Subject: Swivel stool with backrest for treatment rooms

Hello,

We supply clinics, surgeries and beauty salons. Their staff work seated beside a couch, roll about with their feet and turn all day. We need an armless swivel stool with a backrest for them, about 20,000 a year. Our factory cost should stay under €75.

Sitters weigh up to 110 kg and often perch on one side, about 150 mm off the middle. The seat should be at least 430 mm wide and 380 mm deep, and they shouldn't slide forward when they push with their feet. At its lowest, the middle of the seat should be no more than 540 mm above the floor, and it should rise by at least 140 mm from there. The sitter must be able to change the height while seated, with one hand and no more than 30 N.

The backrest should move at least 30 mm forward and back, without tools, and stay where it is set when someone leans on it with 300 N. It should also tip at least 10 degrees to follow the back, and return by itself.

The rooms are small, so the whole stool must turn within a circle of 760 mm. Floors are vinyl and mustn't be marked. Staff carry the stool between rooms, so keep it to 15 kg. We would like it to meet EN 1335 for tipping backwards. No gap that opens and closes near the sitter's hands may reach 8 mm.

Everything the sitter sits on or leans against is wiped with disinfectant many times a day, so there must be no crevices there to hold dirt. Parts that wear out should be standard trade items that our service people can buy anywhere.

Please send us a proposal with the reasons for your main choices.

Regards,
Purchasing, seating

# The design

**What the sitter does to the stool**

A 110 kg sitter is about 1,100 N. Perched 150 mm off the middle, he puts 165 Nm into the column. A lean of 300 N on the middle of the back pad acts about 395 mm above the place where the backrest is clamped, which makes 118 Nm. I add a misuse case: a 667 N shove about 95 mm above the pad's middle, or 327 Nm.

**Height, changed while seated**

A screw spindle is cheap, but the sitter has to turn the seat to change its height. A gas lift does it with one hand. I take the standard 50/28 mm lift with 1:20 tapers, which any service firm can buy. A 120 mm stroke falls short of the 140 mm asked; 160 mm meets it.

The lift is opened by a pin that needs about 80 N over 3 mm. A lever under the right side of the seat has arms of 39 and about 165 mm, so the hand lifts with 80 × 39 / 165 = 19 N. The lever stands 2 mm clear of the pin at rest, because the taper may seat deeper than drawn.

**A base that fits the room**

Four arms with castors 290 mm out would put the tipping edge 205 mm from the column; five put it at 235 mm. I choose five. With the castors trailing outward the base sweeps 2 × (290 + 22 + 30.5) = 685 mm.

The worst castor carries 1,100/5 + 2 × 165/(5 × 0.29) = 448 N, plus its share of the stool: about 48 kg. When he rolls towards the side he perches on, all castors trail the other way and it is about 52 kg. That would slightly overload a 50 kg castor, so I choose castors of this size rated for 60 kg, to be tested at this load. The castors are bought twin-wheel units with soft treads for vinyl and M10 stems.

The base is die-cast aluminium A380, polished. Cast iron in the same shape, 2.7 times as dense, would use up what the 15 kg limit leaves. Each arm is a channel, open below, with three cross ribs as deep as its walls, because a castor that trails sideways twists the arm. The hub's taper is cast to size. Its foot is relieved to 48 mm for 4 mm, so that the lift sinks until the taper grips.

**From column to seat**

A steel socket grips the upper taper. If it were welded only into a 3 mm floor, that single sheet would take all 165 Nm. So the socket also passes through a bridge 20 mm higher, and the two sheets work as a couple. Around them is a U-shaped housing, 58 mm wide inside, welded under a seat plate with folded lips. Plate, housing and bridge are 3 mm S355.

**A backrest that slides and stays put**

A toothed lock would hold by shape, but adds parts and springs. The cost aim decides for a hand knob on an M8 bolt that presses the upright's foot up against two guides. At 3 Nm it gives about 3 / (0.2 × 0.008) = 1.9 kN; with friction of 0.15 at both faces that holds 2 × 0.15 × 1.9 kN = 570 N. Slackened, the foot slides 40 mm, between stops formed by a screw head in a 50 mm slot.

Leaning pulls the foot's nose up against the front guide, 53 mm ahead of the bolt, so the bolt carries 118 Nm / 53 mm = 2.2 kN. The 3 mm floor would give an M8 thread only 2.4 turns. A tapped block, 7.9 mm thick, is therefore welded under it and carries the thrust towards the walls.

The upright is flat S355 bar, 38.1 × 12.7 mm, with a section modulus of 1,024 mm³. It sees 115 MPa in the lean and 319 MPa in the shove. A 10 mm bar would see 515 MPa and yield. Stock bar, cut and bent, needs no casting tool, which also serves the cost.

**Following the back without catching fingers**

The pad turns on a 6 mm cross pin, 55 mm below its middle. A coil spring holds a lip of its bracket against the bar. After 12 degrees the bracket meets the bar's end. The spring works from 25.1 to about 19.7 mm; at 15.3 N/mm from a free length of 34 mm it gives 136 to 219 N, 25 mm above the pin.

As the pad tips, its foot swings nearly 20 mm forward. A fence on the upright's sleeve and a skirted trim on the pad overlap there, and leave about 6 mm at full tilt.

**Pads that wipe clean**

A sewn cover needs the least tooling, but its seams hold dirt. I choose 1 mm soft PVC leathercloth, formed in one piece, glued to moulded foam, turned 19 mm under the board and stapled. The foam is dished inside a rim, with a ridge between the thighs against sliding forward. The boards are 12 mm plywood, which takes staples, screws and tee nuts without a large injection mould.

**Making 20,000 a year**

- Housing, plate and back bracket come from progressive dies, with inside bend radii of about one thickness. Bridge and guides are plain blanks from a shared strip.
- The socket is turned from tube. Welding pulls it out of round, so its taper is finished in the welded mechanism and masked from paint. The clamp block is tapped there too.
- Shells, sleeve and trim are injection moulded in PP with draft. The sleeve is in two halves, since no core could be drawn out of an S-shaped tube.
- Paddle and knob are glass-filled nylon, moulded over the lever and the bolt.
- Gas lift, castors, screws, clips, tee nuts and staples are bought.

**Order of assembly**

1. Weld the mechanism, finish taper and thread, coat it, then pin the lever in.
2. Drive in the tee nuts, glue on foam and cover, staple the skirts.
3. Screw shell and mechanism to the seat, bracket and trim to the back pad.
4. Lay the front sleeve on the upright, seat the spring, pin the pad on, then fit the rear sleeve and back shell.
5. Slide the foot under its guides; fit stop screw and knob.
6. Fit castors and lift to the base, press the seat on and sit down to set the tapers.

**Check against the brief**

- Sitter of 110 kg, off centre: to be tested. The base is estimated at 104 MPa with a castor sideways; A380 yields at about 160.
- Seat size: met, about 491 × 424 mm where 430 × 380 mm is asked.
- Not sliding forward: to be tested with sitters.
- Height: met. The middle is about 485 mm up at its lowest, below the 540 mm allowed, and travel is 160 mm, above the 140 mm asked.
- Hand force: 19 N by calculation, which leaves 11 N for the bellows named under moving gaps; to be measured with it fitted.
- Backrest depth: met, 40 mm against 30 mm. Holding 300 N: 570 N calculated, to be tested, since it depends on how hard the knob is turned.
- Tilt: met, 12 degrees against 10, returned by the spring.
- Turning circle: met, about 685 mm of the 760 mm allowed. With the longer arms called for below it is 2 × (325 + 52.5) = 755 mm, to be checked again on the castors supplied, as only 5 mm is left. The backrest stays inside it, even slid out and tipped.
- Vinyl floors: soft treads; marking to be tested.
- Mass: estimated at 13 kg, to be weighed.
- EN 1335 backward tipping: **missed**. Fully raised, about 150 N on the back lifts the front castors, or about 127 N with the backrest slid fully out, against 192 N asked. With the seat where it is, meeting it takes a base of at least 740 mm between castor centres, which can't turn within 760 mm. So the castors must stand 325 mm out, and seat and backrest move forward over the column; how far is to be worked out, also against tipping forward and for the shorter foot that the socket then leaves the upright.
- Moving gaps under 8 mm: about 6 mm at the pad's foot, to be tested with a probe. **Missed** where the lever leaves the seat's shell, since that gap closes from about 15 to 7 mm as the hand lifts, and behind the seat, where the upright slides. Soft bellows must close both places; the lever's may add to the 19 N.
- Wiping: met on the covers, as neither has a seam. **Missed** at the shells' rims, as a gap of about 1 mm remains between each and its cover. The rims must be drawn in to press on the covers all round; whether that keeps dirt out is to be tested, as is resistance to your disinfectants.
- Standard wearing parts: met for lift and castors; missed for the covers, foams, hinge pin and back spring, which are special to this stool. Pin and spring must come from a catalogue, with bracket and bar fitted to them. Would you accept covers and foams as complete spare pads?
- Cost: not costed, so the €75 isn't shown. Parts, tooling and labour must be priced at 20,000 a year. The friction clamp, stock-bar upright, stamped mechanism and bought lift and castors serve it.

Other trade-offs: the backrest has no height adjustment. The socket grips only 31 mm of the lift's 45 mm taper, so that it doesn't hang further below the seat; its hold under the 165 Nm is still to be worked out and tested. In the 667 N shove the bar bends until it also rests on the rear of the housing's floor, which leaves about 4.8 kN on the bolt and 5.4 kN on the front guide. The clamp block is then estimated at about 300 MPa, close enough to its 355 MPa yield to need a test.

**What comes next**

The model that follows has none of these changes yet.

1. Settle tipping, finger gaps, dirt gaps and wearing parts, price the changed stool, and work out the mass and the stress in base, socket and clamp again.
2. Run the tests named above on the changed stool. Release waits for both.

design.py (build123d, millimetres) builds the pieces and their assembly, and ends with product, the parts list, where each made piece names the folder of its shop programs. Its other words: bodies: what moves as one, the first standing still; joins: how the copies of a body hold; joints: a tree, each at 0 in the pose drawn; after: joints that move first; holds_by: the pair that keeps a setting, or hand, or load; stops: copies that meet at the end of a range; followers: pushed along until they touch; rolls: how it runs on the floor; springs: their two ends; order: each copy with the way it comes from, and how far; show: about six seconds of the product at work; set: formed after fitting; comes_out: pulls right out; along: threaded on before the wire is fixed; seat: steadied by a rider; carries: the load of its use; yearly: how many are made in a year; spec: the ratings, loads, sizes and flows of such a product. Part 1 of 2:

FILE: design.py
"""Swivel stool with backrest: gas lift, five-arm base, sliding and tilting back. The sitter faces -y."""
from math import asin, atan2, cos, degrees, exp, hypot, radians, sin, sqrt, tan
from types import SimpleNamespace

from build123d import *


UP, DOWN = (Align.CENTER, Align.CENTER, Align.MIN), (Align.CENTER, Align.CENTER, Align.MAX)
FLIP = Rot(X=180)
PRESS_FIT = 0.04  # on the diameter of both column tapers, once the sitter's weight has set them

# Castors
WHEEL_D, WHEEL_W, CASTOR_W, CASTOR_TRAIL, CASTOR_H = 55, 17, 48, 22, 75
HOOD_R, HOOD_W, HOOD_SKIRT, SWIVEL_D, SWIVEL_PIN, AXLE_D = 30.5, 45, 8, 19, 8, 6
STEM_M, STEM_L, STEM_HEX, STEM_NECK = 10, 15, 13, 16  # M10 x 15 castor stem, set in thread locker

# Base
ARMS, FIRST_ARM, BASE_R = 5, 46, 290
HUB_D, HUB_LOW, HUB_TOP = 59, 100, 190
LAND_D, LAND_L, HUB_LAND = 48, 4, 3.5  # the foot of the bore, where the gate is cut out, clears the tube, so that it sinks until the taper grips
ARM_ROOT_W, ARM_TIP_W, CROTCH_R, BASE_EDGE_R, BASE_DRAFT = 34, 25, 35, 2.5, 1.5
ARM_FLANGE, WEB_ROOT_W, WEB_TIP_W, HUB_BLEND_R = 4.5, 23.5, 19.5, 6  # under its top flange an arm is narrower, and runs into the hub
ARM_TOP = [(38, HUB_TOP), (105, 180), (180, 158), (255, 129), (310, 106)]  # radius, height
ARM_UNDER = [(62, 140), (110, 138), (180, 124), (256, 100)]
HUB_GUSSET, TIP_GUSSET = (25, 116), (273, 79)
CHANNEL_ROOT_W, CHANNEL_TIP_W, CHANNEL_END, CHANNEL_CORNER_R, CHANNEL_R = 18.5, 10, 279.5, 4.5, 1.2  # the arms are channels
BASE_RIB, BASE_RIBS = 0.5, (95, 155, 215)  # cross ribs: thickness at the castors' level, from where the draft widens them, and radii
SOCKET_CORE_D, SOCKET_CORE_L, SOCKET_DRILL_L, SOCKET_TAP_L = 8, 35, 23, 18

# Gas lift 50/28, stroke 160: both faces tapered 1 to 20
TUBE_D, TUBE_WALL, TUBE_L, TUBE_CONE, CYLINDER_D, CYLINDER_CONE, TAPER = 50, 2, 265, 60, 28, 45, 1 / 20
STROKE, LIFT_MIN, RAISED = 160, 315, 84
COLLAR_D, COLLAR_H, GUIDE_L = 53, 4, 80
RELEASE_D, RELEASE_H, RELEASE_PUSH = 8, 6, 3
TUBE_Z = HUB_LOW + 2  # the tube reaches right down the hub
CYLINDER_TOP = TUBE_Z + LIFT_MIN + RAISED

# Seat mechanism
SEAT_Z, SHEET, BEND_R = 526, 3.04, 3.2
PLATE_Z = SEAT_Z - SHEET
PLATE_BOLT_X, PLATE_BOLT_Y = 50, (-68, 132)
PLATE_BOLTS = [(x, y) for x in (-PLATE_BOLT_X, PLATE_BOLT_X) for y in PLATE_BOLT_Y]
PLATE_W, PLATE_EAR, PLATE_WAIST, PLATE_NECK, PLATE_PILOT = 124, 22, 35, (-34, 92), (95, 10)
PLATE_LIP, PLATE_LIP_R, PLATE_MARGIN = 18, 5, 17
PLATE_ENDS = PLATE_BOLT_Y[0] - PLATE_MARGIN, PLATE_BOLT_Y[1] + PLATE_MARGIN  # inside its two lips
HOUSING_Z, HOUSING_W, HOUSING_FRONT, HOUSING_REAR, HOUSING_TAIL_H, HOUSING_CHIN, HOUSING_STEP = 470, 58, -45, 202, 27, 12, 35
HOUSING_NOSE, HOUSING_SHOULDER = PLATE_ENDS[0] + 1, PLATE_ENDS[1] - 1  # the walls reach from lip to lip
SOCKET_Z, SOCKET_L, SOCKET_COLLAR_D, SOCKET_D, SOCKET_SPIGOT_D = 466, 32, 37.5, 34.8, 32.8
BRIDGE_Z, BRIDGE_L, BRIDGE_R, WELD_PLAY = 490, 56, 3, 0.2
GUIDE_YS, GUIDE_H, GUIDE_PLAY = (73, 196), 28, 0.8  # two guides straddle the upright's foot; their play leaves room for the paint
PIVOT_D, PIVOT_PLAY, PIVOT_HEAD, PIVOT_GROOVE = 4, 0.2, (6.5, 1), (3.2, 0.65)  # groove for a DIN 6799 clip
FORK_W, FORK_L, FORK_TIP_R, FORK_NOTCH = 18, 14, 3, 56
PIVOT_X, FORK_GAP = -(HOUSING_W / 2 + SHEET + FORK_L / 2), FORK_W - 2 * SHEET  # the fork lies against the housing's wall

# Lever and paddle
ROD_D, ROD_BEND_R, ROD_TIP_X, ROD_FLAT_L = 9.525, 20, 38, 22
ROD_RUNS, ROD_TURNS = (90, 60, 69), (38, -15)  # straights from the inner end, and the bends between them
LEVER_CLEAR = 2  # over the release pin at rest, since the taper may seat that much deeper
ROD_Z = CYLINDER_TOP + RELEASE_H + LEVER_CLEAR + ROD_D / 2
LEVER_SWING, LEVER_ROOM, SLOT_PLAY = 6.8, 10, 1.2  # until the pin bottoms; what the slots allow, should the taper seat high
PADDLE_ROWS = [(0, 20, 13), (6, 21, 13), (13, 22, 13), (22, 23, 12.5), (29, 23, 10.5), (36, 23, 7),
               (43, 24, 4.5), (56, 29, 4.5), (69, 30, 4.5), (80, 22, 4), (85, 10, 3)]  # along, width, thickness
PADDLE_STRAIGHT, PADDLE_CURVE_R, PADDLE_GRIP = 26, 230, 36

# Knob
KNOB_Y, KNOB_R, KNOB_H, KNOB_LOBE_R, KNOB_WALL, KNOB_HUB_D, KNOB_TURN = 126, 35, 20, 12, 3.5, 20.5, 45
KNOB_EDGE_R, KNOB_RIM_R, KNOB_NECK_D, KNOB_NECK_H = 7.5, 2.5, 14, 24
STUD_M, STUD_L, STUD_PITCH, STUD_HEX, STUD_HEAD = 8, 35, 1.25, 13, 5.3
CLAMP_NUT_L, CLAMP_NUT_W, CLAMP_NUT_T, STUD_HOLE = 44, 25.4, 7.938, 10  # a tapped block across the housing's floor, and the bolt's way through that floor

# Upright: inside its two-piece sleeve runs a flat bar
BAR_W, BAR_T, BAR_EDGE_R, BAR_NOSE_Y, BACK_SLIDE = 38.1, 12.7, 1.5, 46, 20
BAR_RUNS, BAR_TURNS, BAR_RADII = (177, 48.5, 216.5), (119, -38), (55, 100)  # foot, slope and post, and the bends between them
FOOT_Z = HOUSING_Z + SHEET + GUIDE_PLAY  # the knob holds the foot up against its guides, just clear of the housing's floor
BAR_AT = Pos(0, BAR_NOSE_Y, FOOT_Z + BAR_T / 2)
STOP_M, STOP_L, STOP_HEAD, STOP_FROM_NOSE = 6, 10, (10, 6), 12  # its head runs in a slot and keeps the backrest in
SLEEVE_W, SLEEVE_T, SLEEVE_R, SLEEVE_RIB, SLEEVE_DRAFT = 84, 20, 5, 1.4, 1.5
SLEEVE_START, SLEEVE_POSTS = 50, {1: 97, -1: 155}  # degrees into the first bend; how far up the post the front and rear half end
SLEEVE_SCREW_X, SLEEVE_SCREW_POST, SLEEVE_FLOOR, SLEEVE_LAP = 30, 88, 2, 1.5
SLEEVE_PILOT_D, SLEEVE_PILOT_L, SLEEVE_HOLE, CORE_PIN_TAPER = 2.4, 9, 3.2, 0.2  # cored holes, drafted by so much on the diameter
GUARD_POST, GUARD_W, GUARD_L, GUARD_R, GUARD_GAP = 58.5, 81, 35, 6, 4.5  # a finger guard on the front half, behind the pad

# Back hinge
HINGE_BELOW_END, KNUCKLE_D, KNUCKLE_BORE, HINGE_PIN_D, HINGE_HOLE = 81.5, 12.7, 6.5, 6, 6.3
BACK_TILT, HINGE_HEIGHT, HINGE_DROP = 12, 13.4, 55  # the hinge lies behind the board, and below its middle
BRACKET_T, BRACKET_R, BRACKET_W, BRACKET_TOP, BRACKET_LIP_Y, BRACKET_EAR = 2.66, 2.8, 51.6, 88, -31, 16
BRACKET_CORNER_R, EAR_TIP_R, LIP_W, BRACKET_PILOT = 4, 5, 42, (64, 10)
BRACKET_BOLTS = [(x, y) for x in (-16, 16) for y in (-17, 42)]
SPRING_D, SPRING_WIRE, SPRING_COILS, SPRING_FREE, SPRING_Y = 22, 2.5, 3.5, 34, 25
SPRING_SEAT_D, SPRING_SEAT, SPRING_PILOT_D, SPRING_PIP_D, SPRING_PIP = 22.5, 8, 10, 12, 2  # a counterbore in the bar, and an emboss on the bracket
TRIM_W, TRIM_ENDS, TRIM_LIFT, TRIM_T, TRIM_H, TRIM_R, TRIM_FOOT_D = 88, (-140, -101), 1.8, 1.8, 15.5, 4, 10  # it stands clear of the staples on two feet
TRIM_SCREWS = [(-22, -110), (22, -110)]

# Both pads: board, foam, cover and shell. The board's back is z = 0; it is flat in the middle and curves forward at the sides
BOARD_T, BOARD_INSET, COVER_T, HEM_INSET, STAPLE_INSET, STAPLE_BITE, STAPLE_LEAN = 12, 17, 1, 36, 26, 0.3, 5
WALL, WELL_D, WELL_HOLE, WELL_FLOOR, WELL_DRAFT, SHELL_CLEAR, WINDOW_R = 2.5, 11, 4.6, 3.5, 2, 3.5, 8
BOLT_HOLE, NUT_HOLE, WOOD_PILOT = 6.6, 8, 3
RING_STEP = 7  # between the sections of a pad's loft
SEAT_REAR_RISE, SEAT_FRONT_FALL, SEAT_REACH = 9, 3, 200  # so far from the middle
RIDGE_H, RIDGE_Y, RIDGE_W, RIDGE_L = 29, -124, 57, 85


def seat_crown(x, y):
    """Rim and dish rise to the rear and fall at the front. The ridge between the thighs runs out level through the rim, and lifts the front face with it."""
    return (SEAT_REAR_RISE if y > 0 else -SEAT_FRONT_FALL) * (y / SEAT_REACH) ** 2 + RIDGE_H * exp(-(x / RIDGE_W) ** 2 - ((y - RIDGE_Y) / RIDGE_L) ** 2)


def back_hump(x, y):
    # The shell rises over the hinge and the upright's end, and keeps fingers out of both
    return -27 * exp(-(x / 80) ** 4 - ((y + 10) / 115) ** 4)


def level(x, y):
    return 0


SEAT = SimpleNamespace(
    outline=[(0, 216), (-90, 207), (-175, 172), (-232, 97), (-249, 0), (-238, -100), (-177, -173), (-86, -205), (0, -214)],
    flat=80, radius=700, rim=10, crown=seat_crown, hump=level,
    cushion=[(13, -8), (11, 0), (6.7, 10), (0, 25), (3.5, 37), (13, 47), (24, 53), (31, 55), (38, 54), (47, 51.5), (70, 46.5), (125, 41)],  # side, rim and dish
    dome=[(2.3, 20), (3, 10), (4, 0), (8, -9), (17, -17.5), (32, -24), (60, -29.5), (100, -31)],  # inset, height
    windows=[(0, 40, 146, 266), (-80, 0, 66, 26)], door=None,  # x, y, width, length: for the mechanism and its lever
    wells=[(x, y) for x in (-140, 140) for y in (-110, 110)], pilots=[],
    bolts=PLATE_BOLTS, vents=[(x, y) for x in (-50, 50) for y in (-130, 30)], staples=28)
BACK = SimpleNamespace(
    outline=[(0, -151), (50, -150), (103, -142), (162, -118), (196, -64), (194, 0), (172, 57), (138, 102), (96, 133), (47, 145), (0, 147)],
    flat=35, radius=420, rim=4, crown=level, hump=back_hump,
    cushion=[(13, -10), (11, -3), (6.7, 4), (0, 19), (6, 33), (20, 42), (45, 45.5), (90, 46)],
    dome=[(2.5, 14), (3, 4), (3.4, 1), (5.5, -4), (11, -9), (24, -13), (45, -14.7), (75, -15)],
    windows=[(0, -110, 90, 130)], door=-54,  # for the upright, which passes under the shell where the window's wall ends
    wells=[(-95, -50), (95, -50), (-75, 50), (75, 50)], pilots=TRIM_SCREWS,
    bolts=[(x, y - HINGE_DROP) for x, y in BRACKET_BOLTS], vents=[(-80, 0), (80, 0)], staples=20)


def rounded(corners):
    """An outline through (x, y) or (x, y, corner radius)."""
    with BuildSketch(mode=Mode.PRIVATE) as shape:
        Polygon(*[c[:2] for c in corners], align=None)
        for x, y, r in (c for c in corners if len(c) == 3):
            fillet(shape.vertices().sort_by_distance((x, y, 0))[0], r)
    face = shape.sketch.face()
    return face if face.normal_at().Z > 0 else -face


def bent_path(plane, runs, turns, radii):
    """Straights and bends in a plane, from its origin along its x."""
    with BuildLine(mode=Mode.PRIVATE) as path:
        line = Line((0, 0), (runs[0], 0))
        for run, turn, radius in zip(runs[1:], turns, radii):
            arc = JernArc(line @ 1, line % 1, radius, turn)
            line = Line(arc @ 1, arc @ 1 + (arc % 1) * run)
    return plane * path.wire()


# ---- Castors (bought)

def make_castor_stem():
    with BuildPart() as stem:
        Cylinder(STEM_M / 2, STEM_L, align=UP)
        with BuildSketch():
            RegularPolygon(STEM_HEX / 2, 6, major_radius=False)
        extrude(amount=-9)
        with Locations((0, 0, -9)):
            Cylinder(7.5, 2.5, align=DOWN)
            Cylinder(5.5, STEM_NECK - 9, align=DOWN)
            Cylinder(SWIVEL_PIN / 2, 30, align=DOWN)
    return stem.part


AXLE_AT = Location((0, -CASTOR_TRAIL, WHEEL_D / 2 - CASTOR_H))


def make_castor_hood():
    axle, gap = Plane(AXLE_AT.position, (0, 1, 0), (1, 0, 0)), CASTOR_W - 2 * WHEEL_W
    with BuildPart() as hood:
        with BuildSketch(axle):
            Circle(HOOD_R)
            with Locations((0, -HOOD_SKIRT)):
                Rectangle(3 * HOOD_R, HOOD_R, align=(Align.CENTER, Align.MAX), mode=Mode.SUBTRACT)
        extrude(amount=HOOD_W / 2, both=True)
        with Locations((0, 0, -STEM_NECK)):
            Cylinder(SWIVEL_D / 2, 26, align=DOWN)
        with Locations(axle):
            Cylinder(WHEEL_D / 2 + 1, HOOD_W, mode=Mode.SUBTRACT)
        with BuildSketch(axle):  # centre wall
            Circle(HOOD_R - 0.5)
            with Locations((0, -HOOD_SKIRT - 4)):
                Rectangle(3 * HOOD_R, HOOD_R, align=(Align.CENTER, Align.MAX), mode=Mode.SUBTRACT)
        extrude(amount=gap / 2 - 0.2, both=True)
        with Locations(axle):
            Cylinder(AXLE_D / 2, CASTOR_W - 8)
        Cylinder(SWIVEL_PIN / 2 + 0.1, 39.5, align=DOWN, mode=Mode.SUBTRACT)
    return hood.part


def make_castor_wheel():
    with BuildPart() as wheel:
        Cylinder(WHEEL_D / 2, WHEEL_W, align=UP)
        fillet(wheel.edges().filter_by(GeomType.CIRCLE), 2.5)
        with Locations((0, 0, WHEEL_W)):  # seam between tread and disc
            Torus(WHEEL_D / 2 - 4.5, 1, mode=Mode.SUBTRACT)
        Cylinder(AXLE_D / 2 + 0.1, WHEEL_W - 3.8, align=UP, mode=Mode.SUBTRACT)
    return wheel.part


# ---- Base

def star(root, tip, blend, hub=0):
    """The five arms in plan, just above their top."""
    with BuildSketch(Plane(Pos(Z=HUB_TOP + 1) * FLIP), mode=Mode.PRIVATE) as plan:
        with BuildSketch(mode=Mode.PRIVATE) as arm:
            with BuildLine():
                side = Polyline((BASE_R, tip / 2), (0, root / 2), (0, -root / 2), (BASE_R, -tip / 2))
                TangentArc(side @ 1, side @ 0, tangent=side % 1)
            make_face()
        with PolarLocations(0, ARMS):
            add(arm.sketch)
        if hub:
            Circle(hub)
        fillet(plan.vertices().filter_by(lambda v: hypot(v.X, v.Y) < HUB_D), blend)
    return plan.sketch


def arch(drop):
    """All that lies under the arms' top faces, less a wall."""
    top = [(r, z - drop) for r, z in ARM_TOP]
    with BuildPart(mode=Mode.PRIVATE) as dome:
        with BuildSketch(Plane.XZ):
            with BuildLine():
                Spline(top, tangents=[(1, 0), (1, -0.41)])
                Polyline(top[-1], (top[-1][0], 0), (0, 0), (0, top[0][1]), top[0])
            make_face()
        revolve(axis=Axis.Z)
    return dome.part


def top_edges(part):
    """Where the top faces meet the walls."""
    walls = part.faces().filter_by(lambda f: abs(f.normal_at().Z) < 0.1).edges()
    return part.faces().filter_by(lambda f: f.normal_at().Z > 0.8).edges().filter_by(lambda e: e in walls)


def hub_bore(z):
    return (TUBE_D - PRESS_FIT - (TUBE_Z + TUBE_CONE - z) * TAPER) / 2


def make_base_casting():
    """The base without the hub's land and the castors' threads. Both walls of each arm run into the hub, over their full depth."""
    slope, depth, hub = tan(radians(BASE_DRAFT)), HUB_TOP + 1 - CASTOR_H, HUB_D / 2
    root, boss = hub - (HUB_LOW - CASTOR_H) * slope + 0.5, ARM_TIP_W / 2 - 0.2
    with BuildPart() as hollow:
        with BuildSketch(Plane.XY.offset(CASTOR_H)) as mouth:
            Polygon((root, -CHANNEL_ROOT_W / 2), (CHANNEL_END, -CHANNEL_TIP_W / 2), (CHANNEL_END, CHANNEL_TIP_W / 2), (root, CHANNEL_ROOT_W / 2), align=None)
            with Locations([(r, 0) for r in BASE_RIBS]):  # a castor that trails sideways twists the arm: the ribs are as deep as its walls, and blend into them
                Rectangle(BASE_RIB, CHANNEL_ROOT_W, mode=Mode.SUBTRACT)
            fillet(mouth.vertices(), CHANNEL_CORNER_R)
        extrude(amount=depth, taper=BASE_DRAFT)
        add(arch(ARM_FLANGE - 0.5), rotation=(0, 0, 180), mode=Mode.INTERSECT)
        fillet(top_edges(hollow), CHANNEL_R)
    with BuildPart() as webs:
        extrude(star(WEB_ROOT_W, WEB_TIP_W, HUB_BLEND_R, hub + (HUB_TOP - HUB_LOW) * slope - 0.2), amount=depth, taper=BASE_DRAFT)
        with BuildSketch(Plane.XZ):  # the arch under the arms, with a gusset at each end
            with BuildLine():
                under = Spline(ARM_UNDER, tangents=[(1, 0), (1, -0.36)])
                TangentArc(under @ 0, HUB_GUSSET, tangent=-(under % 0))
                TangentArc(under @ 1, TIP_GUSSET, tangent=under % 1)
                Polyline(TIP_GUSSET, (2 * BASE_R, TIP_GUSSET[1]), (2 * BASE_R, 0), (0, 0), (0, HUB_GUSSET[1]), HUB_GUSSET)
            make_face()
        revolve(axis=Axis.Z, mode=Mode.SUBTRACT)
        with Locations((0, 0, HUB_LOW)):
            Cone(hub, hub + (HUB_TOP - HUB_LOW) * slope, HUB_TOP - HUB_LOW, align=UP)
        with Locations((0, 0, CASTOR_H)), PolarLocations(BASE_R, ARMS):
            Cone(boss - depth * slope, boss, depth, align=UP)
        add(arch(ARM_FLANGE - 1.5), mode=Mode.INTERSECT)
    with BuildPart() as base:
        extrude(star(ARM_ROOT_W, ARM_TIP_W, CROTCH_R), amount=depth, taper=BASE_DRAFT)
        add(arch(0), mode=Mode.INTERSECT)
        fillet(top_edges(base), BASE_EDGE_R)
        add(arch(ARM_FLANGE), mode=Mode.SUBTRACT)
        add(webs.part)  # the die rounds the corner under the flange by R1
        with PolarLocations(0, ARMS):
            add(hollow.part, mode=Mode.SUBTRACT)
        with Locations((0, 0, HUB_LOW + HUB_LAND)):  # DIN 4550 taper, 50 mm, 1 to 20, cast to size
            Cone(hub_bore(HUB_LOW + HUB_LAND), hub_bore(HUB_TOP), HUB_TOP - HUB_LOW - HUB_LAND, align=UP, mode=Mode.SUBTRACT)
        with Locations((0, 0, CASTOR_H)), PolarLocations(BASE_R, ARMS):
            Cone(SOCKET_CORE_D / 2, SOCKET_CORE_D / 2 - 0.6, SOCKET_CORE_L, align=UP, mode=Mode.SUBTRACT)
    return base.part


def make_base():
    with BuildPart() as base:
        add(make_base_casting())
        with Locations((0, 0, HUB_LOW)):
            Cylinder(LAND_D / 2, LAND_L, align=UP, mode=Mode.SUBTRACT)
        with Locations((0, 0, CASTOR_H)), PolarLocations(BASE_R, ARMS):
            Cylinder(STEM_M / 2, SOCKET_TAP_L, align=UP, mode=Mode.SUBTRACT)
            Cylinder(4.25, SOCKET_DRILL_L, align=UP, mode=Mode.SUBTRACT)
    return base.part


# ---- Gas lift (bought)

def turned(*profile):
    with BuildPart(mode=Mode.PRIVATE) as part:
        with BuildSketch(Plane.XZ):
            add(rounded(profile))
        revolve(axis=Axis.Z)
    return part.part


def make_lift_tube():
    """With its end plate, thrust bearing, bumper, rod and piston."""
    r, foot = TUBE_D / 2, (TUBE_D - TUBE_CONE * TAPER) / 2
    return turned((0, 0), (foot, 0), (r, TUBE_CONE), (r, TUBE_L), (r - TUBE_WALL, TUBE_L), (r - TUBE_WALL, TUBE_CONE), (foot - TUBE_WALL, 4), (13, 4), (13, 16),
                  (5, 16), (5, STROKE + 31), (11.3, STROKE + 31), (11.3, STROKE + 43), (0, STROKE + 43))


def make_lift_guide():
    bore, r = CYLINDER_D / 2 + 0.05, TUBE_D / 2 - TUBE_WALL
    return turned((bore, -GUIDE_L), (r, -GUIDE_L), (r, 0), (COLLAR_D / 2, 0, 1), (COLLAR_D / 2, COLLAR_H, 2.5), (r - 3, COLLAR_H), (r - 4, COLLAR_H - 1.5), (bore, COLLAR_H - 1.5))


def make_lift_cylinder():
    """Its top is z = 0."""
    r, low, bore = CYLINDER_D / 2, 16 - LIFT_MIN, RELEASE_D / 2 + 0.1
    return turned((r - 2.5, low + 15), (5.1, low + 15), (5.1, low), (r, low), (r, -CYLINDER_CONE), (r - CYLINDER_CONE * TAPER / 2, 0), (bore, 0), (bore, -15), (0, -15), (0, -45), (r - 2.5, -45))


def make_lift_pin():
    return turned((0, -15 + RELEASE_PUSH), (RELEASE_D / 2, -15 + RELEASE_PUSH), (RELEASE_D / 2, RELEASE_H, 1.5), (0, RELEASE_H))

# ---- Seat mechanism

def channel(inside, height, t, r):
    """The section of a U bent from sheet, standing on y = 0."""
    w = inside / 2
    return rounded([(-w - t, height), (-w - t, 0, r + t), (w + t, 0, r + t), (w + t, height), (w, height), (w, t, r), (-w, t, r), (-w, height)])


def plate_side(beyond):
    """One long side of the seat plate, front to rear, reaching so far beyond its lips."""
    (front, rear), x = PLATE_ENDS, PLATE_W / 2
    return [(x, front - beyond, PLATE_LIP_R), (x, front + PLATE_EAR, 12), (PLATE_WAIST, PLATE_NECK[0], 12), (PLATE_WAIST, PLATE_NECK[1], 12),
            (x, rear - PLATE_EAR, 12), (x, rear + beyond, PLATE_LIP_R)]


FORK_H = SEAT_Z - ROD_Z + FORK_L / 2 + 1

def make_seat_plate():
    """Its underside is z = 0. A lip at each end stiffens the ears. A fork for the lever is folded down from one side, and welded to the housing's wall."""
    (front, rear), side = PLATE_ENDS, plate_side(PLATE_LIP)
    with BuildPart() as plate:
        with BuildSketch(Plane((0, (front + rear) / 2, SHEET), (0, -1, 0), (1, 0, 0))):
            add(channel(rear - front, PLATE_LIP, SHEET, BEND_R))
        extrude(amount=PLATE_W / 2, both=True)
        fillet(plate.edges().filter_by(Axis.Y).group_by(Axis.Z)[0], PLATE_LIP_R)
        with BuildSketch():
            add(rounded(side + [(-x, y, r) for x, y, r in side[::-1]]))
            with Locations((-HOUSING_W / 2, 0)):  # where the fork's cheeks were cut from
                Rectangle(FORK_L, FORK_NOTCH, align=(Align.MAX, Align.CENTER), mode=Mode.SUBTRACT)
            Rectangle(-PIVOT_X, FORK_GAP - 2 * BEND_R, align=(Align.MAX, Align.CENTER))
            with Locations(PLATE_BOLTS):
                Circle(BOLT_HOLE / 2, mode=Mode.SUBTRACT)
            with Locations((0, PLATE_PILOT[0])):  # pilot and paint-hook hole
                Circle(PLATE_PILOT[1] / 2, mode=Mode.SUBTRACT)
        extrude(amount=PLATE_LIP, both=True, mode=Mode.INTERSECT)
        with BuildSketch(Plane((PIVOT_X, 0, SHEET), (0, -1, 0), (1, 0, 0))):
            add(channel(FORK_GAP, FORK_H, SHEET, BEND_R))
        extrude(amount=FORK_L / 2, both=True)
        fillet(plate.edges().filter_by(Axis.Y).group_by(Axis.Z)[0], FORK_TIP_R)
        with Locations(Location((PIVOT_X, 0, ROD_Z - PLATE_Z), (90, 0, 0))):
            Cylinder((PIVOT_D + PIVOT_PLAY) / 2, 2 * FORK_W, mode=Mode.SUBTRACT)
    return plate.part


HOUSING_H = PLATE_Z - HOUSING_Z
SLIDE_Y, SLIDE_SLOT = BAR_NOSE_Y + STOP_FROM_NOSE, (2 * BACK_SLIDE - 1, STOP_HEAD[0] + 1)
STOP_X = HOUSING_W / 2 + SHEET
LEVER_SLOTS = {1: (0, (STOP_X - PIVOT_X) * tan(radians(LEVER_ROOM))), -1: (0.8, 2.4)}  # side: the rod's room above and below its place at rest


def housing_wall():
    """A wall's upper edge: y, height, corner radius."""
    return [(HOUSING_FRONT, HOUSING_CHIN, 3), (HOUSING_NOSE, HOUSING_STEP, 6), (HOUSING_NOSE, HOUSING_H, 3), (HOUSING_SHOULDER, HOUSING_H, 3),
            (HOUSING_SHOULDER, HOUSING_STEP, 3), (HOUSING_SHOULDER + 25, HOUSING_TAIL_H, 6), (HOUSING_REAR, HOUSING_TAIL_H, 5)]


def lever_slot(side):
    """The heights of the slot's two centres in that wall, and its width."""
    above, below = LEVER_SLOTS[side]
    return ROD_Z - HOUSING_Z + above - SLOT_PLAY / 2, ROD_Z - HOUSING_Z - below + SLOT_PLAY / 2, ROD_D + SLOT_PLAY


def make_housing():
    """A channel that takes the upright's foot; the lever rests against the top of the slot in its left wall."""
    with BuildPart() as housing:
        with BuildSketch(Plane.XZ.offset(-HOUSING_REAR)):
            add(channel(HOUSING_W, HOUSING_H, SHEET, BEND_R))
        extrude(amount=HOUSING_REAR - HOUSING_NOSE)
        with BuildSketch(Plane.YZ):
            add(rounded([(HOUSING_REAR, 0), (HOUSING_FRONT, 0), *housing_wall()]))
        extrude(amount=HOUSING_W, both=True, mode=Mode.INTERSECT)
        with BuildSketch():
            Circle((SOCKET_D + WELD_PLAY) / 2)
            with Locations((0, SLIDE_Y)):
                SlotCenterToCenter(*SLIDE_SLOT, rotation=90)
            with Locations((0, KNOB_Y)):
                Circle(STUD_HOLE / 2)
        extrude(amount=SHEET, mode=Mode.SUBTRACT)
        for side in LEVER_SLOTS:
            high, low, width = lever_slot(side)
            with BuildSketch(Plane.YZ):
                SlotCenterPoint((0, (high + low) / 2), (0, high), width)
            extrude(amount=side * HOUSING_W, mode=Mode.SUBTRACT)
    return housing.part


def make_bridge():
    with BuildPart() as bridge:
        with BuildSketch():
            RectangleRounded(HOUSING_W - WELD_PLAY, BRIDGE_L, BRIDGE_R)
            Circle((SOCKET_SPIGOT_D + WELD_PLAY) / 2, mode=Mode.SUBTRACT)
        extrude(amount=SHEET)
    return bridge.part


def guide_outline():
    """It stands on the housing's floor, between the walls: x, height, corner radius."""
    x, notch = HOUSING_W / 2 - WELD_PLAY, (BAR_W + GUIDE_PLAY) / 2
    side = [(notch, BAR_T + GUIDE_PLAY, BAR_EDGE_R), (notch, 0, 1.5), (x, 0, BEND_R), (x, GUIDE_H, 1.5)]
    return side + [(-x, y, r) for x, y, r in side[::-1]]


def make_foot_guide():
    """The knob presses the foot up against both guides. When the sitter leans back, the front one holds the foot's nose down."""
    with BuildPart() as guide:
        with BuildSketch():
            add(rounded(guide_outline()))
        extrude(amount=SHEET)
    return guide.part


def make_clamp_nut():
    """Its top is z = 0. Welded all round under the housing's floor, it carries the bolt's thrust, from clamping and from leaning, out to the walls."""
    with BuildPart() as nut:
        Box(CLAMP_NUT_L, CLAMP_NUT_W, CLAMP_NUT_T, align=DOWN)
        Hole(STUD_M / 2)
    return nut.part


def socket_bore(z):
    return (CYLINDER_D - PRESS_FIT - (SOCKET_Z + z - CYLINDER_TOP + CYLINDER_CONE) * TAPER) / 2


def socket_profile():
    """Outside from the top to the mouth, then the bore from the mouth to the top: radius, height."""
    collar, shoulder, top, c = HOUSING_Z - SOCKET_Z, BRIDGE_Z - SOCKET_Z, SOCKET_L, 0.6
    spigot, body, rim = SOCKET_SPIGOT_D / 2, SOCKET_D / 2, SOCKET_COLLAR_D / 2
    return ([(spigot - c, top), (spigot, top - c), (spigot, shoulder), (body, shoulder), (body, collar), (rim, collar), (rim, 0)],
            [(socket_bore(0) + c, 0), (socket_bore(c), c), (socket_bore(top), top)])


def make_socket():
    """Grips the upper part of the DIN 4550 taper, 28 mm, 1 to 20. The housing rests on its collar, the bridge on its shoulder. Its bore is finished after welding."""
    outside, bore = socket_profile()
    return turned(*outside, *bore)


ROD_PATH = bent_path(Plane((ROD_TIP_X, 0, 0), (-1, 0, 0), (0, -1, 0)), ROD_RUNS, ROD_TURNS, [ROD_BEND_R] * 2)
PADDLE_SECTIONS = Spline(PADDLE_ROWS)
ROD_FLAT, ROD_FLARE_L = (1.96 * ROD_D, 0.4 * ROD_D), 1.2 * ROD_D
PADDLE_ON_ROD = Plane(ROD_PATH @ 1 - (ROD_PATH % 1) * PADDLE_GRIP, ROD_PATH % 1, (ROD_PATH % 1).cross(Vector(0, -1, 0))).location


def make_lever():
    """Its end is hammered flat, so that the paddle can't turn."""
    flat = Plane(PADDLE_ON_ROD * Plane.YZ.offset(PADDLE_GRIP - ROD_FLAT_L).location)
    with BuildPart() as lever:
        with BuildSketch(Plane.YZ.offset(ROD_TIP_X)):
            Circle(ROD_D / 2)
        sweep(path=ROD_PATH.trim(0, 1 - (ROD_FLAT_L + ROD_FLARE_L) / ROD_PATH.length))
        with BuildSketch(flat.offset(-ROD_FLARE_L)):
            RectangleRounded(ROD_D + 0.1, ROD_D + 0.1, ROD_D / 2)
        with BuildSketch(flat) as blade:
            RectangleRounded(*ROD_FLAT, 0.1)
        loft()
        extrude(blade.sketch, ROD_FLAT_L)
        with Locations(Location((PIVOT_X, 0, 0), (90, 0, 0))):
            Hole((PIVOT_D + PIVOT_PLAY) / 2)
    return lever.part


def paddle_rise(x):
    return max(x - PADDLE_STRAIGHT, 0) ** 2 / (2 * PADDLE_CURVE_R)


def make_paddle():
    """Moulded over the lever's flattened end."""
    with BuildPart() as paddle:
        for x, width, thickness in (PADDLE_SECTIONS @ (k / 40) for k in range(41)):
            with BuildSketch(Plane.YZ.offset(x)), Locations((0, paddle_rise(x))):
                SlotOverall(width, thickness)
        loft()
        add(PADDLE_ON_ROD.inverse() * make_lever(), mode=Mode.SUBTRACT)
    return paddle.part


STUD_Z = KNOB_WALL + STUD_HEAD
KNOB_Z = FOOT_Z - STUD_L - STUD_Z


def make_stud():
    """ISO4017 M8: the head's underside is z = 0."""
    with BuildPart() as bolt:
        with BuildSketch():
            RegularPolygon(STUD_HEX / 2, 6, major_radius=False)
        extrude(amount=STUD_HEAD)
        Cylinder(STUD_M / 2, STUD_L, align=DOWN)
    return bolt.part


def knob_insert():
    return Pos(Z=STUD_Z) * FLIP * make_stud()


def knob_body(inset):
    with BuildPart(mode=Mode.PRIVATE) as body:
        with BuildSketch(Plane(Pos(Z=KNOB_H) * FLIP)) as lobes:
            RegularPolygon(KNOB_R + KNOB_LOBE_R - 2 * inset, 3)
            fillet(lobes.vertices(), KNOB_LOBE_R - inset)
        extrude(amount=KNOB_H - inset, taper=2)
        fillet(body.edges().group_by(Axis.Z)[0], KNOB_EDGE_R - inset)
    return body.part


def make_knob():
    """Three lobes, cored out toward the seat, moulded over the bolt's head."""
    with BuildPart() as knob:
        add(knob_body(0))
        fillet(knob.edges().group_by(Axis.Z)[-1], KNOB_RIM_R)
        add(knob_body(KNOB_WALL), mode=Mode.SUBTRACT)
        add(turned((0, 1), (KNOB_HUB_D / 2 + 0.3, 1), (KNOB_HUB_D / 2, STUD_Z + 2, 2), (KNOB_NECK_D / 2 + 0.3, STUD_Z + 5, 2), (KNOB_NECK_D / 2, KNOB_NECK_H, 1), (0, KNOB_NECK_H)))
        fillet(knob.edges().filter_by(GeomType.CIRCLE).sort_by_distance((0, 0, KNOB_WALL))[0], 1)
        add(knob_insert(), mode=Mode.SUBTRACT)
    return knob.part


# ---- Upright and back hinge

BAR_PATH = bent_path(Plane.YZ, BAR_RUNS, BAR_TURNS, BAR_RADII)
POST = Plane(BAR_PATH @ 1 - (BAR_PATH % 1) * HINGE_BELOW_END, (1, 0, 0), Vector(1, 0, 0).cross(BAR_PATH % 1)).offset(BAR_T / 2).location  # the bar's front face at the hinge
HINGE_AT = BAR_AT * POST * Pos(Z=KNUCKLE_D / 2)
BRACKET_AT = HINGE_AT * Pos(Z=HINGE_HEIGHT)
BACK_AT = BRACKET_AT * Pos(Y=HINGE_DROP)
POST_LEAN = 90 - sum(BAR_TURNS)
BAR_GAP = HINGE_HEIGHT + KNUCKLE_D / 2  # from the back board to the bar, at rest


def make_upright():
    with BuildPart() as bar:
        with BuildSketch(Plane.XZ):
            RectangleRounded(BAR_W, BAR_T, BAR_EDGE_R)
        sweep(path=BAR_PATH)
        with Locations((0, STOP_FROM_NOSE, 0)):
            Cylinder(STOP_M / 2, BAR_T, mode=Mode.SUBTRACT)
        with Locations(POST * Pos(Y=SPRING_Y)):
            Cylinder(SPRING_SEAT_D / 2, SPRING_SEAT, align=DOWN, mode=Mode.SUBTRACT)
            with Locations((0, 0, -SPRING_SEAT)):  # the drill's point centres the spring
                CounterSinkHole(SPRING_PILOT_D / 2, SPRING_SEAT_D / 2, BAR_T - SPRING_SEAT + 1, 118)
    return bar.part


def make_knuckle():
    with BuildPart() as knuckle:
        Cylinder(KNUCKLE_D / 2, KNUCKLE_L)
        Hole(KNUCKLE_BORE / 2)
    return knuckle.part


EAR_GAP = BRACKET_W + 2 * BRACKET_R
KNUCKLE_L = EAR_GAP - 0.8
EAR_H, LIP_H = HINGE_HEIGHT + 7.5, BAR_GAP


def make_back_bracket():
    """Two ears carry the pin. The lip rests on the bar; the web meets the bar's end at full tilt."""
    with BuildPart() as bracket:
        with BuildSketch():
            with Locations((0, BRACKET_LIP_Y + BRACKET_R)):
                RectangleRounded(BRACKET_W, BRACKET_TOP - BRACKET_LIP_Y - BRACKET_R, BRACKET_CORNER_R, align=(Align.CENTER, Align.MIN))
            with Locations(BRACKET_BOLTS):
                Circle(BOLT_HOLE / 2, mode=Mode.SUBTRACT)
            with Locations((0, BRACKET_PILOT[0])):  # pilot and plating-hook hole
                Circle(BRACKET_PILOT[1] / 2, mode=Mode.SUBTRACT)
        extrude(amount=BRACKET_T)
        for z, mode in ((BRACKET_T, Mode.ADD), (0, Mode.SUBTRACT)):  # the emboss that centres the spring
            with Locations((0, SPRING_Y, z)):
                Cone(SPRING_PIP_D / 2 + SPRING_PIP, SPRING_PIP_D / 2, SPRING_PIP, align=UP, mode=mode)
        with BuildSketch(Plane.XZ):
            add(channel(EAR_GAP, EAR_H, BRACKET_T, BRACKET_R))
        extrude(amount=BRACKET_EAR / 2, both=True)
        fillet(bracket.edges().filter_by(Axis.X).group_by(Axis.Z)[-1], EAR_TIP_R)
        with BuildSketch(Plane.YZ), Locations((BRACKET_LIP_Y, 0)):
            add(rounded([(-BRACKET_T, LIP_H), (-BRACKET_T, 0, BRACKET_R + BRACKET_T), (6, 0), (6, BRACKET_T), (0, BRACKET_T, BRACKET_R), (0, LIP_H)]))
        extrude(amount=LIP_W / 2, both=True)
        with Locations(Location((0, 0, HINGE_HEIGHT), (0, 90, 0))):
            Hole(HINGE_HOLE / 2)
    return bracket.part


PIN_GRIP, PIN_HEAD, CLIP_GROOVE = EAR_GAP + 2 * BRACKET_T + 0.8, (10, 2.2), (5, 0.8)  # groove for a DIN 6799 clip
PIN_TAIL, PIVOT_GRIP = 3, FORK_W + 1
PIN_L = PIN_GRIP + PIN_TAIL


def grooved_pin(d, grip, head, groove):
    r, (across, high), (root, wide) = d / 2, head, groove
    return turned((0, high), (across / 2, high, 0.5), (across / 2, 0), (r, 0), (r, -grip), (root / 2, -grip), (root / 2, -grip - wide),
                  (r, -grip - wide), (r, -grip - PIN_TAIL, 0.5), (0, -grip - PIN_TAIL))


def make_hinge_pin():
    return grooved_pin(HINGE_PIN_D, PIN_GRIP, PIN_HEAD, CLIP_GROOVE)


SPRING_L = BAR_GAP - BRACKET_T + SPRING_SEAT


def make_back_spring():
    with BuildPart() as spring:
        Cylinder(SPRING_D / 2, SPRING_L, align=UP)
        Hole(SPRING_D / 2 - SPRING_WIRE)
    return spring.part


def sleeve_path(side):
    """The stretch of the bar's centre line that the front (1) or rear (-1) half covers."""
    edges = bent_path(Plane.YZ, (*BAR_RUNS[:2], SLEEVE_POSTS[side]), BAR_TURNS, BAR_RADII).order_edges()
    return Wire([edges[1].trim(SLEEVE_START / BAR_TURNS[0], 1), *edges[2:]])


def along_sleeve(side, corners):
    """A section (x, depth from the seam) run along one half."""
    path = sleeve_path(side)
    start = Plane(path @ 0, (side, 0, 0), -(path % 0))
    return Solid.sweep(start * rounded(corners), path)


def sleeve_body(side, inset):
    w, h = SLEEVE_W / 2 - inset, SLEEVE_T / 2 - inset
    top, r = w - h * tan(radians(SLEEVE_DRAFT)), SLEEVE_R - inset
    return along_sleeve(side, [(-w, 0), (w, 0), (top, h, r), (-top, h, r)])


def finger_guard():
    """A low fence that reaches into the back shell's window, and with the joint trim shuts the gap that opens under the pad as it tilts."""
    foot = Plane(BAR_PATH.order_edges()[-1] @ (GUARD_POST / BAR_RUNS[2]), (1, 0, 0), (0, -1, 0))
    with BuildPart(mode=Mode.PRIVATE) as guard:
        with BuildSketch(foot.offset(1)):
            w, inside = GUARD_W / 2, GUARD_W / 2 - WALL
            side = [(w, 0, GUARD_R), (w, GUARD_L), (inside, GUARD_L), (inside, WALL, GUARD_R - WALL)]
            add(rounded(side + [(-x, *rest) for x, *rest in side[::-1]]))
        extrude(amount=BAR_GAP + BAR_T / 2, taper=1)
        split(bisect_by=Plane(POST).offset(BAR_GAP - GUARD_GAP), keep=Keep.BOTTOM)
    return guard.part


def make_joint_trim():
    """Closes the foot of the back shell's window; its skirt lies just below the finger guard. z runs back from the board."""
    low, high = TRIM_ENDS
    with BuildPart() as trim:
        with BuildSketch(Plane.XY.offset(TRIM_LIFT)), Locations((0, low)):
            RectangleRounded(TRIM_W, high - low, TRIM_R, align=(Align.CENTER, Align.MIN))
        extrude(amount=TRIM_T)
        with BuildSketch(Plane.XY.offset(TRIM_LIFT + TRIM_T)), Locations((0, low + WALL / 2 + 0.5)):
            SlotOverall(TRIM_W - TRIM_R, WALL)
        extrude(amount=TRIM_H - TRIM_LIFT - TRIM_T, taper=1)
        fillet(trim.edges().group_by(Axis.Z)[-1], 0.9)
        with Locations(TRIM_SCREWS):
            Cylinder(TRIM_FOOT_D / 2, TRIM_LIFT, align=UP)
            Hole(WELL_HOLE / 2)
    return trim.part


def sleeve_screws():
    """On the seam: where both bends stand upright, and on the post."""
    _, first, _, second, post = BAR_PATH.order_edges()
    stations = (first @ (90 / BAR_TURNS[0]), second @ ((90 - BAR_TURNS[0]) / BAR_TURNS[1]), post @ (SLEEVE_SCREW_POST / BAR_RUNS[2]))
    return [Location(p + (x, 0, 0), (-90, 0, 0)) for p in stations for x in (-SLEEVE_SCREW_X, SLEEVE_SCREW_X)]


def make_sleeve(side):
    inside, foot, lap = SLEEVE_T / 2 - WALL + 0.5, SLEEVE_RIB / 2, (SLEEVE_W - WALL) / 2
    with BuildPart() as sleeve:
        add(sleeve_body(side, 0))
        if side > 0:
            add(finger_guard())
        add(sleeve_body(side, WALL), mode=Mode.SUBTRACT)
        for way in (1, -1):  # ribs that bear on the bar's face and on its edge
            for x, low in ((way * BAR_W / 4, BAR_T / 2), (way * (BAR_W / 2 + foot + 0.5), 1)):
                add(along_sleeve(side, [(x - foot + 0.15, low), (x + foot - 0.15, low), (x + foot + 0.1, inside), (x - foot - 0.1, inside)]))
            if side > 0:  # along the seam, a tongue on the front half lies in a rebate of the rear half
                add(along_sleeve(side, [(way * (lap - x), z) for x, z in ((0.05, 0.2), (0.15, -SLEEVE_LAP), (1.1, -SLEEVE_LAP), (1.2, 0.2))]))
            else:
                add(along_sleeve(side, [(way * (lap - x), z) for x, z in ((-0.1, -0.2), (0, SLEEVE_LAP + 0.3), (WALL, SLEEVE_LAP + 0.3), (WALL, -0.2))]), mode=Mode.SUBTRACT)
        with BuildPart():  # screw bosses
            with Locations(sleeve_screws()):
                if side > 0:
                    with Locations((0, 0, 1)):
                        Cone(3.5, 3.1, SLEEVE_T / 2 + 2, align=DOWN)
                else:
                    with Locations((0, 0, -1)):
                        Cone(4.5, 4.8, SLEEVE_T / 2 + 2, align=UP)
            add(sleeve_body(side, WALL / 2), mode=Mode.INTERSECT)
        with Locations(sleeve_screws()):
            if side > 0:
                with Locations((0, 0, 1)):
                    Cone((SLEEVE_PILOT_D - CORE_PIN_TAPER) / 2, SLEEVE_PILOT_D / 2, SLEEVE_PILOT_L, align=DOWN, mode=Mode.SUBTRACT)
            else:
                Cone(SLEEVE_HOLE / 2 + CORE_PIN_TAPER, SLEEVE_HOLE / 2, 3 * SLEEVE_FLOOR, mode=Mode.SUBTRACT)
                with Locations((0, 0, SLEEVE_FLOOR)):
                    Cone(3, 3.3, SLEEVE_T / 2, align=UP, mode=Mode.SUBTRACT)
    return sleeve.part


def make_front_sleeve():
    return make_sleeve(1)


def make_rear_sleeve():
    return make_sleeve(-1)


# ---- Seat and back pads

def sag(pad, x):
    return pad.radius - sqrt(pad.radius**2 - max(abs(x) - pad.flat, 0) ** 2)


def behind(pad, z, reach=320):
    """All that lies behind the face which runs z in front of the board's back."""
    r = pad.radius - z
    angle = degrees(asin((reach - pad.flat) / r))
    with BuildPart(mode=Mode.PRIVATE) as block:
        with BuildSketch(Plane.XZ):
            with BuildLine():
                right = JernArc((pad.flat, z), (1, 0), r, angle)
                left = JernArc((-pad.flat, z), (-1, 0), r, -angle)
                Line(left @ 0, right @ 0)
                Polyline(right @ 1, (reach, -100), (-reach, -100), left @ 1)
            make_face()
        extrude(amount=reach, both=True)
    return block.part


def mean_radius(pad):
    return sum(hypot(*p) for p in pad.outline) / len(pad.outline)

def plan(pad, inset, count=48):
    """Points at even steps round the pad's outline, drawn in by inset."""
    curve = Edge.make_spline([Vector(p) for p in pad.outline + [(-x, y) for x, y in pad.outline[-2:0:-1]]], periodic=True)
    return [(curve @ (i / count)) * (1 - inset / mean_radius(pad)) for i in range(count)]


def closed(points):
    return Wire(Edge.make_spline(points, periodic=True, parameters=list(range(len(points) + 1))))

def dome(pad, profile, wall, crown):
    """A smooth body, less a wall: the outline in rings along a profile (inset, height) from a flat skirt to the middle."""
    (edge, foot), top, radius = profile[0], profile[-1][1], mean_radius(pad)
    way, sides = (1, 0) if top > foot else (-1, sag(pad, max(abs(x) for x, _ in pad.outline)))
    curve = Edge.make_spline([Vector(p) for p in (*profile, (radius, top))], [Vector(profile[1]).sub(profile[0]).normalized(), Vector(1, 0)], scale=False)
    steps = round(curve.length / RING_STEP)
    rings = [[p + (0, 0, foot + sag(pad, p.X) + (sides - sag(pad, p.X) - way * 30) * k / 6) for p in plan(pad, edge + way * k / 3)] for k in range(6, 0, -1)]
    for inset, z, _ in (curve @ (k / steps) for k in range(steps + 1)):
        rings.append([p + (0, 0, z + sag(pad, p.X) + crown(p.X, p.Y, inset, z)) for p in plan(pad, inset)])
    skin = [[p - (row[(j + 1) % len(row)] - row[j - 1]).cross(after[j] - before[j]).normalized() * way * wall for j, p in enumerate(row)]
            for before, row, after in zip(rings, rings[1:], rings[2:])]
    skirt = [Vector(p.X, p.Y, rings[0][0].Z) for p in skin[0]]
    a, b, c = skin[-1][::len(skirt) // 3]
    cap = Plane(a, z_dir=(b - a).cross(c - a))
    return Solid.make_loft([closed(ring) for ring in (skirt, *skin[:-1], [p.project_to_plane(cap) for p in skin[-1]])])


def cushion(pad, wall, profile=None):
    """The crown shapes the whole top, and fades down the side from the rim to the widest line."""
    widest, (rim, top) = min(pad.cushion)[1], max(pad.cushion, key=lambda p: p[1])

    def crown(x, y, inset, z):
        return pad.crown(x, y) * (1 if inset > rim else sin(radians(90 * max(z - widest, 0) / (top - widest))) ** 2)

    return dome(pad, profile or pad.cushion, wall, crown)


def pan(pad, wall):
    return dome(pad, pad.dome, wall, lambda x, y, inset, z: pad.hump(x, y) * (min(z, 0) / pad.dome[-1][1]) ** 2)


def prism(pad, inset):
    return Solid.extrude(Face(closed([p + (0, 0, -10) for p in plan(pad, inset)])), (0, 0, 80))


def on_board(pad, x, y, z):
    """The place z in front of the board's back, square to it."""
    angle = asin(max(abs(x) - pad.flat, 0) / pad.radius) * (1 if x > 0 else -1)
    return Location((x, y, sag(pad, x)), (0, -degrees(angle), 0)) * Pos(Z=z)


def make_board(pad):
    with BuildPart() as board:
        add(prism(pad, BOARD_INSET) & behind(pad, BOARD_T))
        add(behind(pad, 0), mode=Mode.SUBTRACT)
        for places, d in ((pad.bolts + pad.vents, NUT_HOLE), (pad.wells + pad.pilots, WOOD_PILOT)):
            with Locations(places):
                Hole(d / 2)
    return board.part


def make_foam(pad):
    with BuildPart() as foam:
        add(cushion(pad, COVER_T))
        add(behind(pad, 0), mode=Mode.SUBTRACT)
        add(prism(pad, BOARD_INSET) & behind(pad, BOARD_T), mode=Mode.SUBTRACT)
    return foam.part


def make_cover(pad):
    """Drawn over the foam; its skirt is then pulled under the board and stapled."""
    with BuildPart() as cover:
        add(cushion(pad, 0) - behind(pad, -COVER_T))
        add(cushion(pad, COVER_T) - behind(pad, 0), mode=Mode.SUBTRACT)
        add(prism(pad, HEM_INSET) & behind(pad, 3), mode=Mode.SUBTRACT)
    return cover.part


def openings(pad, grow):
    """The shell's windows and screw wells, widening outward."""
    with BuildPart(mode=Mode.PRIVATE) as steel:
        for x, y, width, length in pad.windows:
            with BuildSketch(Plane.XY.offset(12)), Locations((x, y)):
                RectangleRounded(width + 2 * grow, length + 2 * grow, WINDOW_R + grow)
            extrude(amount=-60, taper=-WELL_DRAFT)
        if grow:
            add(behind(pad, -SHELL_CLEAR), mode=Mode.INTERSECT)
        if grow and pad.door:
            split(bisect_by=Plane((0, pad.door, 0), z_dir=(0, -1, -tan(radians(WELL_DRAFT)))))
    with BuildPart(mode=Mode.PRIVATE) as wells:
        with Locations([(x, y, sag(pad, x) + (3 if grow else -WELL_FLOOR)) for x, y in pad.wells]):
            Cone(WELL_D / 2 + grow + 45 * tan(radians(WELL_DRAFT)), WELL_D / 2 + grow, 45, align=DOWN)
        if grow:
            add(behind(pad, (grow - WALL) * WELL_FLOOR / WALL), mode=Mode.INTERSECT)
    return [s.transform_geometry(Matrix()) for s in (*steel.solids(), *wells.solids())]


def make_shell(pad):
    with BuildPart() as shell:
        add(pan(pad, 0) & behind(pad, pad.rim))
        add(pan(pad, WALL) - openings(pad, WALL), mode=Mode.SUBTRACT)
        add(openings(pad, 0), mode=Mode.SUBTRACT)
        with Locations([(x, y, sag(pad, x)) for x, y in pad.wells]):
            Cylinder(WELL_HOLE / 2, 3 * WELL_FLOOR, mode=Mode.SUBTRACT)
    return shell.part


def make_seat_board():
    return make_board(SEAT)


def make_seat_foam():
    return make_foam(SEAT)


def make_seat_cover():
    return make_cover(SEAT)


def make_seat_shell():
    return make_shell(SEAT)


def make_back_board():
    return make_board(BACK)


def make_back_foam():
    return make_foam(BACK)


def make_back_cover():
    return make_cover(BACK)


def make_back_shell():
    return make_shell(BACK)


# ---- Bought fasteners

def make_screw(d, length, head, high, point=0):
    return turned((0, high), (head / 2, high, 0.8 * min(high, head / 2)), (head / 2, 0), (d / 2, 0), (d / 2, max(point, 0.6) - length), (0.4 if point else d / 2 - 0.6, -length), (0, -length))


def make_washer(bore, d, t):
    return turned((bore / 2, 0), (d / 2, 0), (d / 2, t), (bore / 2, t))


def make_open_ring(bore, d, t, gap):
    with BuildPart() as ring:
        add(make_washer(bore, d, t))
        Box(d, gap, 3 * t, align=(Align.MIN, Align.CENTER, Align.CENTER), mode=Mode.SUBTRACT)
    return ring.part


def make_tee_nut():
    # Four prongs under the flange bite 6 mm into the wood and keep it from turning
    return turned((3, -10.7), (3.85, -10.7), (3.85, 0), (9.5, 0), (9.5, 1.3), (3, 1.3))


def make_stop_screw():
    return turned((0, STOP_HEAD[1]), (STOP_HEAD[0] / 2, STOP_HEAD[1], 0.6), (STOP_HEAD[0] / 2, 0), (STOP_M / 2, 0), (STOP_M / 2, -STOP_L, 0.6), (0, -STOP_L))


def make_staple():
    with BuildPart() as staple:
        with Locations((0, 0, 0.65)):
            Box(12.8, 0.95, 10, align=DOWN)
        Box(11.5, 1, 10, align=DOWN, mode=Mode.SUBTRACT)
    return staple.part


def staple_places(pad):
    """Round the turned-under edge of the cover, crowns along the edge."""
    line = closed(plan(pad, STAPLE_INSET))
    spots = [(line @ ((k + 0.5) / pad.staples), line % ((k + 0.5) / pad.staples)) for k in range(pad.staples)]
    return [on_board(pad, p.X, p.Y, STAPLE_BITE - COVER_T) * Rot(Z=degrees(atan2(way.Y, way.X))) * Rot(X=180 - STAPLE_LEAN) for p, way in spots]


SEAT_AT, LEVER_AT = Pos(Z=SEAT_Z), Pos(Z=ROD_Z)
KNOB_AT = Pos(0, KNOB_Y, KNOB_Z) * Rot(Z=KNOB_TURN)
CASTORS = [Pos(BASE_R * cos(a), BASE_R * sin(a), CASTOR_H) for a in (radians(FIRST_ARM + 360 * k / ARMS) for k in range(ARMS))]
WHEELS = [c * AXLE_AT * Rot(Y=side * 90) * Pos(Z=CASTOR_W / 2 - WHEEL_W) for c in CASTORS for side in (1, -1)]
PADS = ((SEAT_AT, SEAT, SHEET), (BACK_AT, BACK, BRACKET_T))
PIN_AT = HINGE_AT * Rot(Y=90) * Pos(Z=EAR_GAP / 2 + BRACKET_T + 0.1)
TRIM_AT = BACK_AT * Rot(Y=180)
PIVOT_AT = Location((PIVOT_X, -FORK_W / 2 - 0.1, ROD_Z), (90, 0, 0))

if __name__ == "__main__":
    stem, hood, wheel, tee_nut, staple = make_castor_stem(), make_castor_hood(), make_castor_wheel(), make_tee_nut(), make_staple()
    guide, bolt, washer = make_foot_guide(), make_screw(6, 16, 10.5, 3.3), make_open_ring(6.8, 11.8, 1.6, 0.4)
    shell_screw, sleeve_screw = make_screw(4.2, 13, 8, 3.4, 3.4), make_screw(2.9, 9.5, 5.5, 2.4, 2.3)
    assembly = Compound(children=[
        Rot(Z=FIRST_ARM) * make_base(),  # Base-1
        *[at * stem for at in CASTORS],  # Castor stem
        *[at * hood for at in CASTORS],  # Castor hood
        *[at * wheel for at in WHEELS],  # Castor wheel
        Pos(Z=TUBE_Z) * make_lift_tube(),  # Gas lift tube-1
        Pos(Z=TUBE_Z + TUBE_L) * make_lift_guide(),  # Gas lift guide-1
        Pos(Z=CYLINDER_TOP) * make_lift_cylinder(),  # Gas lift cylinder-1
        Pos(Z=CYLINDER_TOP) * make_lift_pin(),  # Gas lift pin-1
        Pos(Z=SOCKET_Z) * make_socket(),  # Socket-1
        Pos(Z=HOUSING_Z) * make_housing(),  # Housing-1
        Pos(Z=BRIDGE_Z) * make_bridge(),  # Bridge-1
        *[Location((0, y + SHEET / 2, HOUSING_Z + SHEET), (90, 0, 0)) * guide for y in GUIDE_YS],  # Foot guide
        Pos(0, KNOB_Y, HOUSING_Z) * make_clamp_nut(),  # Clamp nut-1
        Pos(Z=PLATE_Z) * make_seat_plate(),  # Seat plate-1
        LEVER_AT * make_lever(),  # Lever-1
        LEVER_AT * PADDLE_ON_ROD * make_paddle(),  # Paddle-1
        PIVOT_AT * grooved_pin(PIVOT_D, PIVOT_GRIP, PIVOT_HEAD, PIVOT_GROOVE),  # Lever pin-1
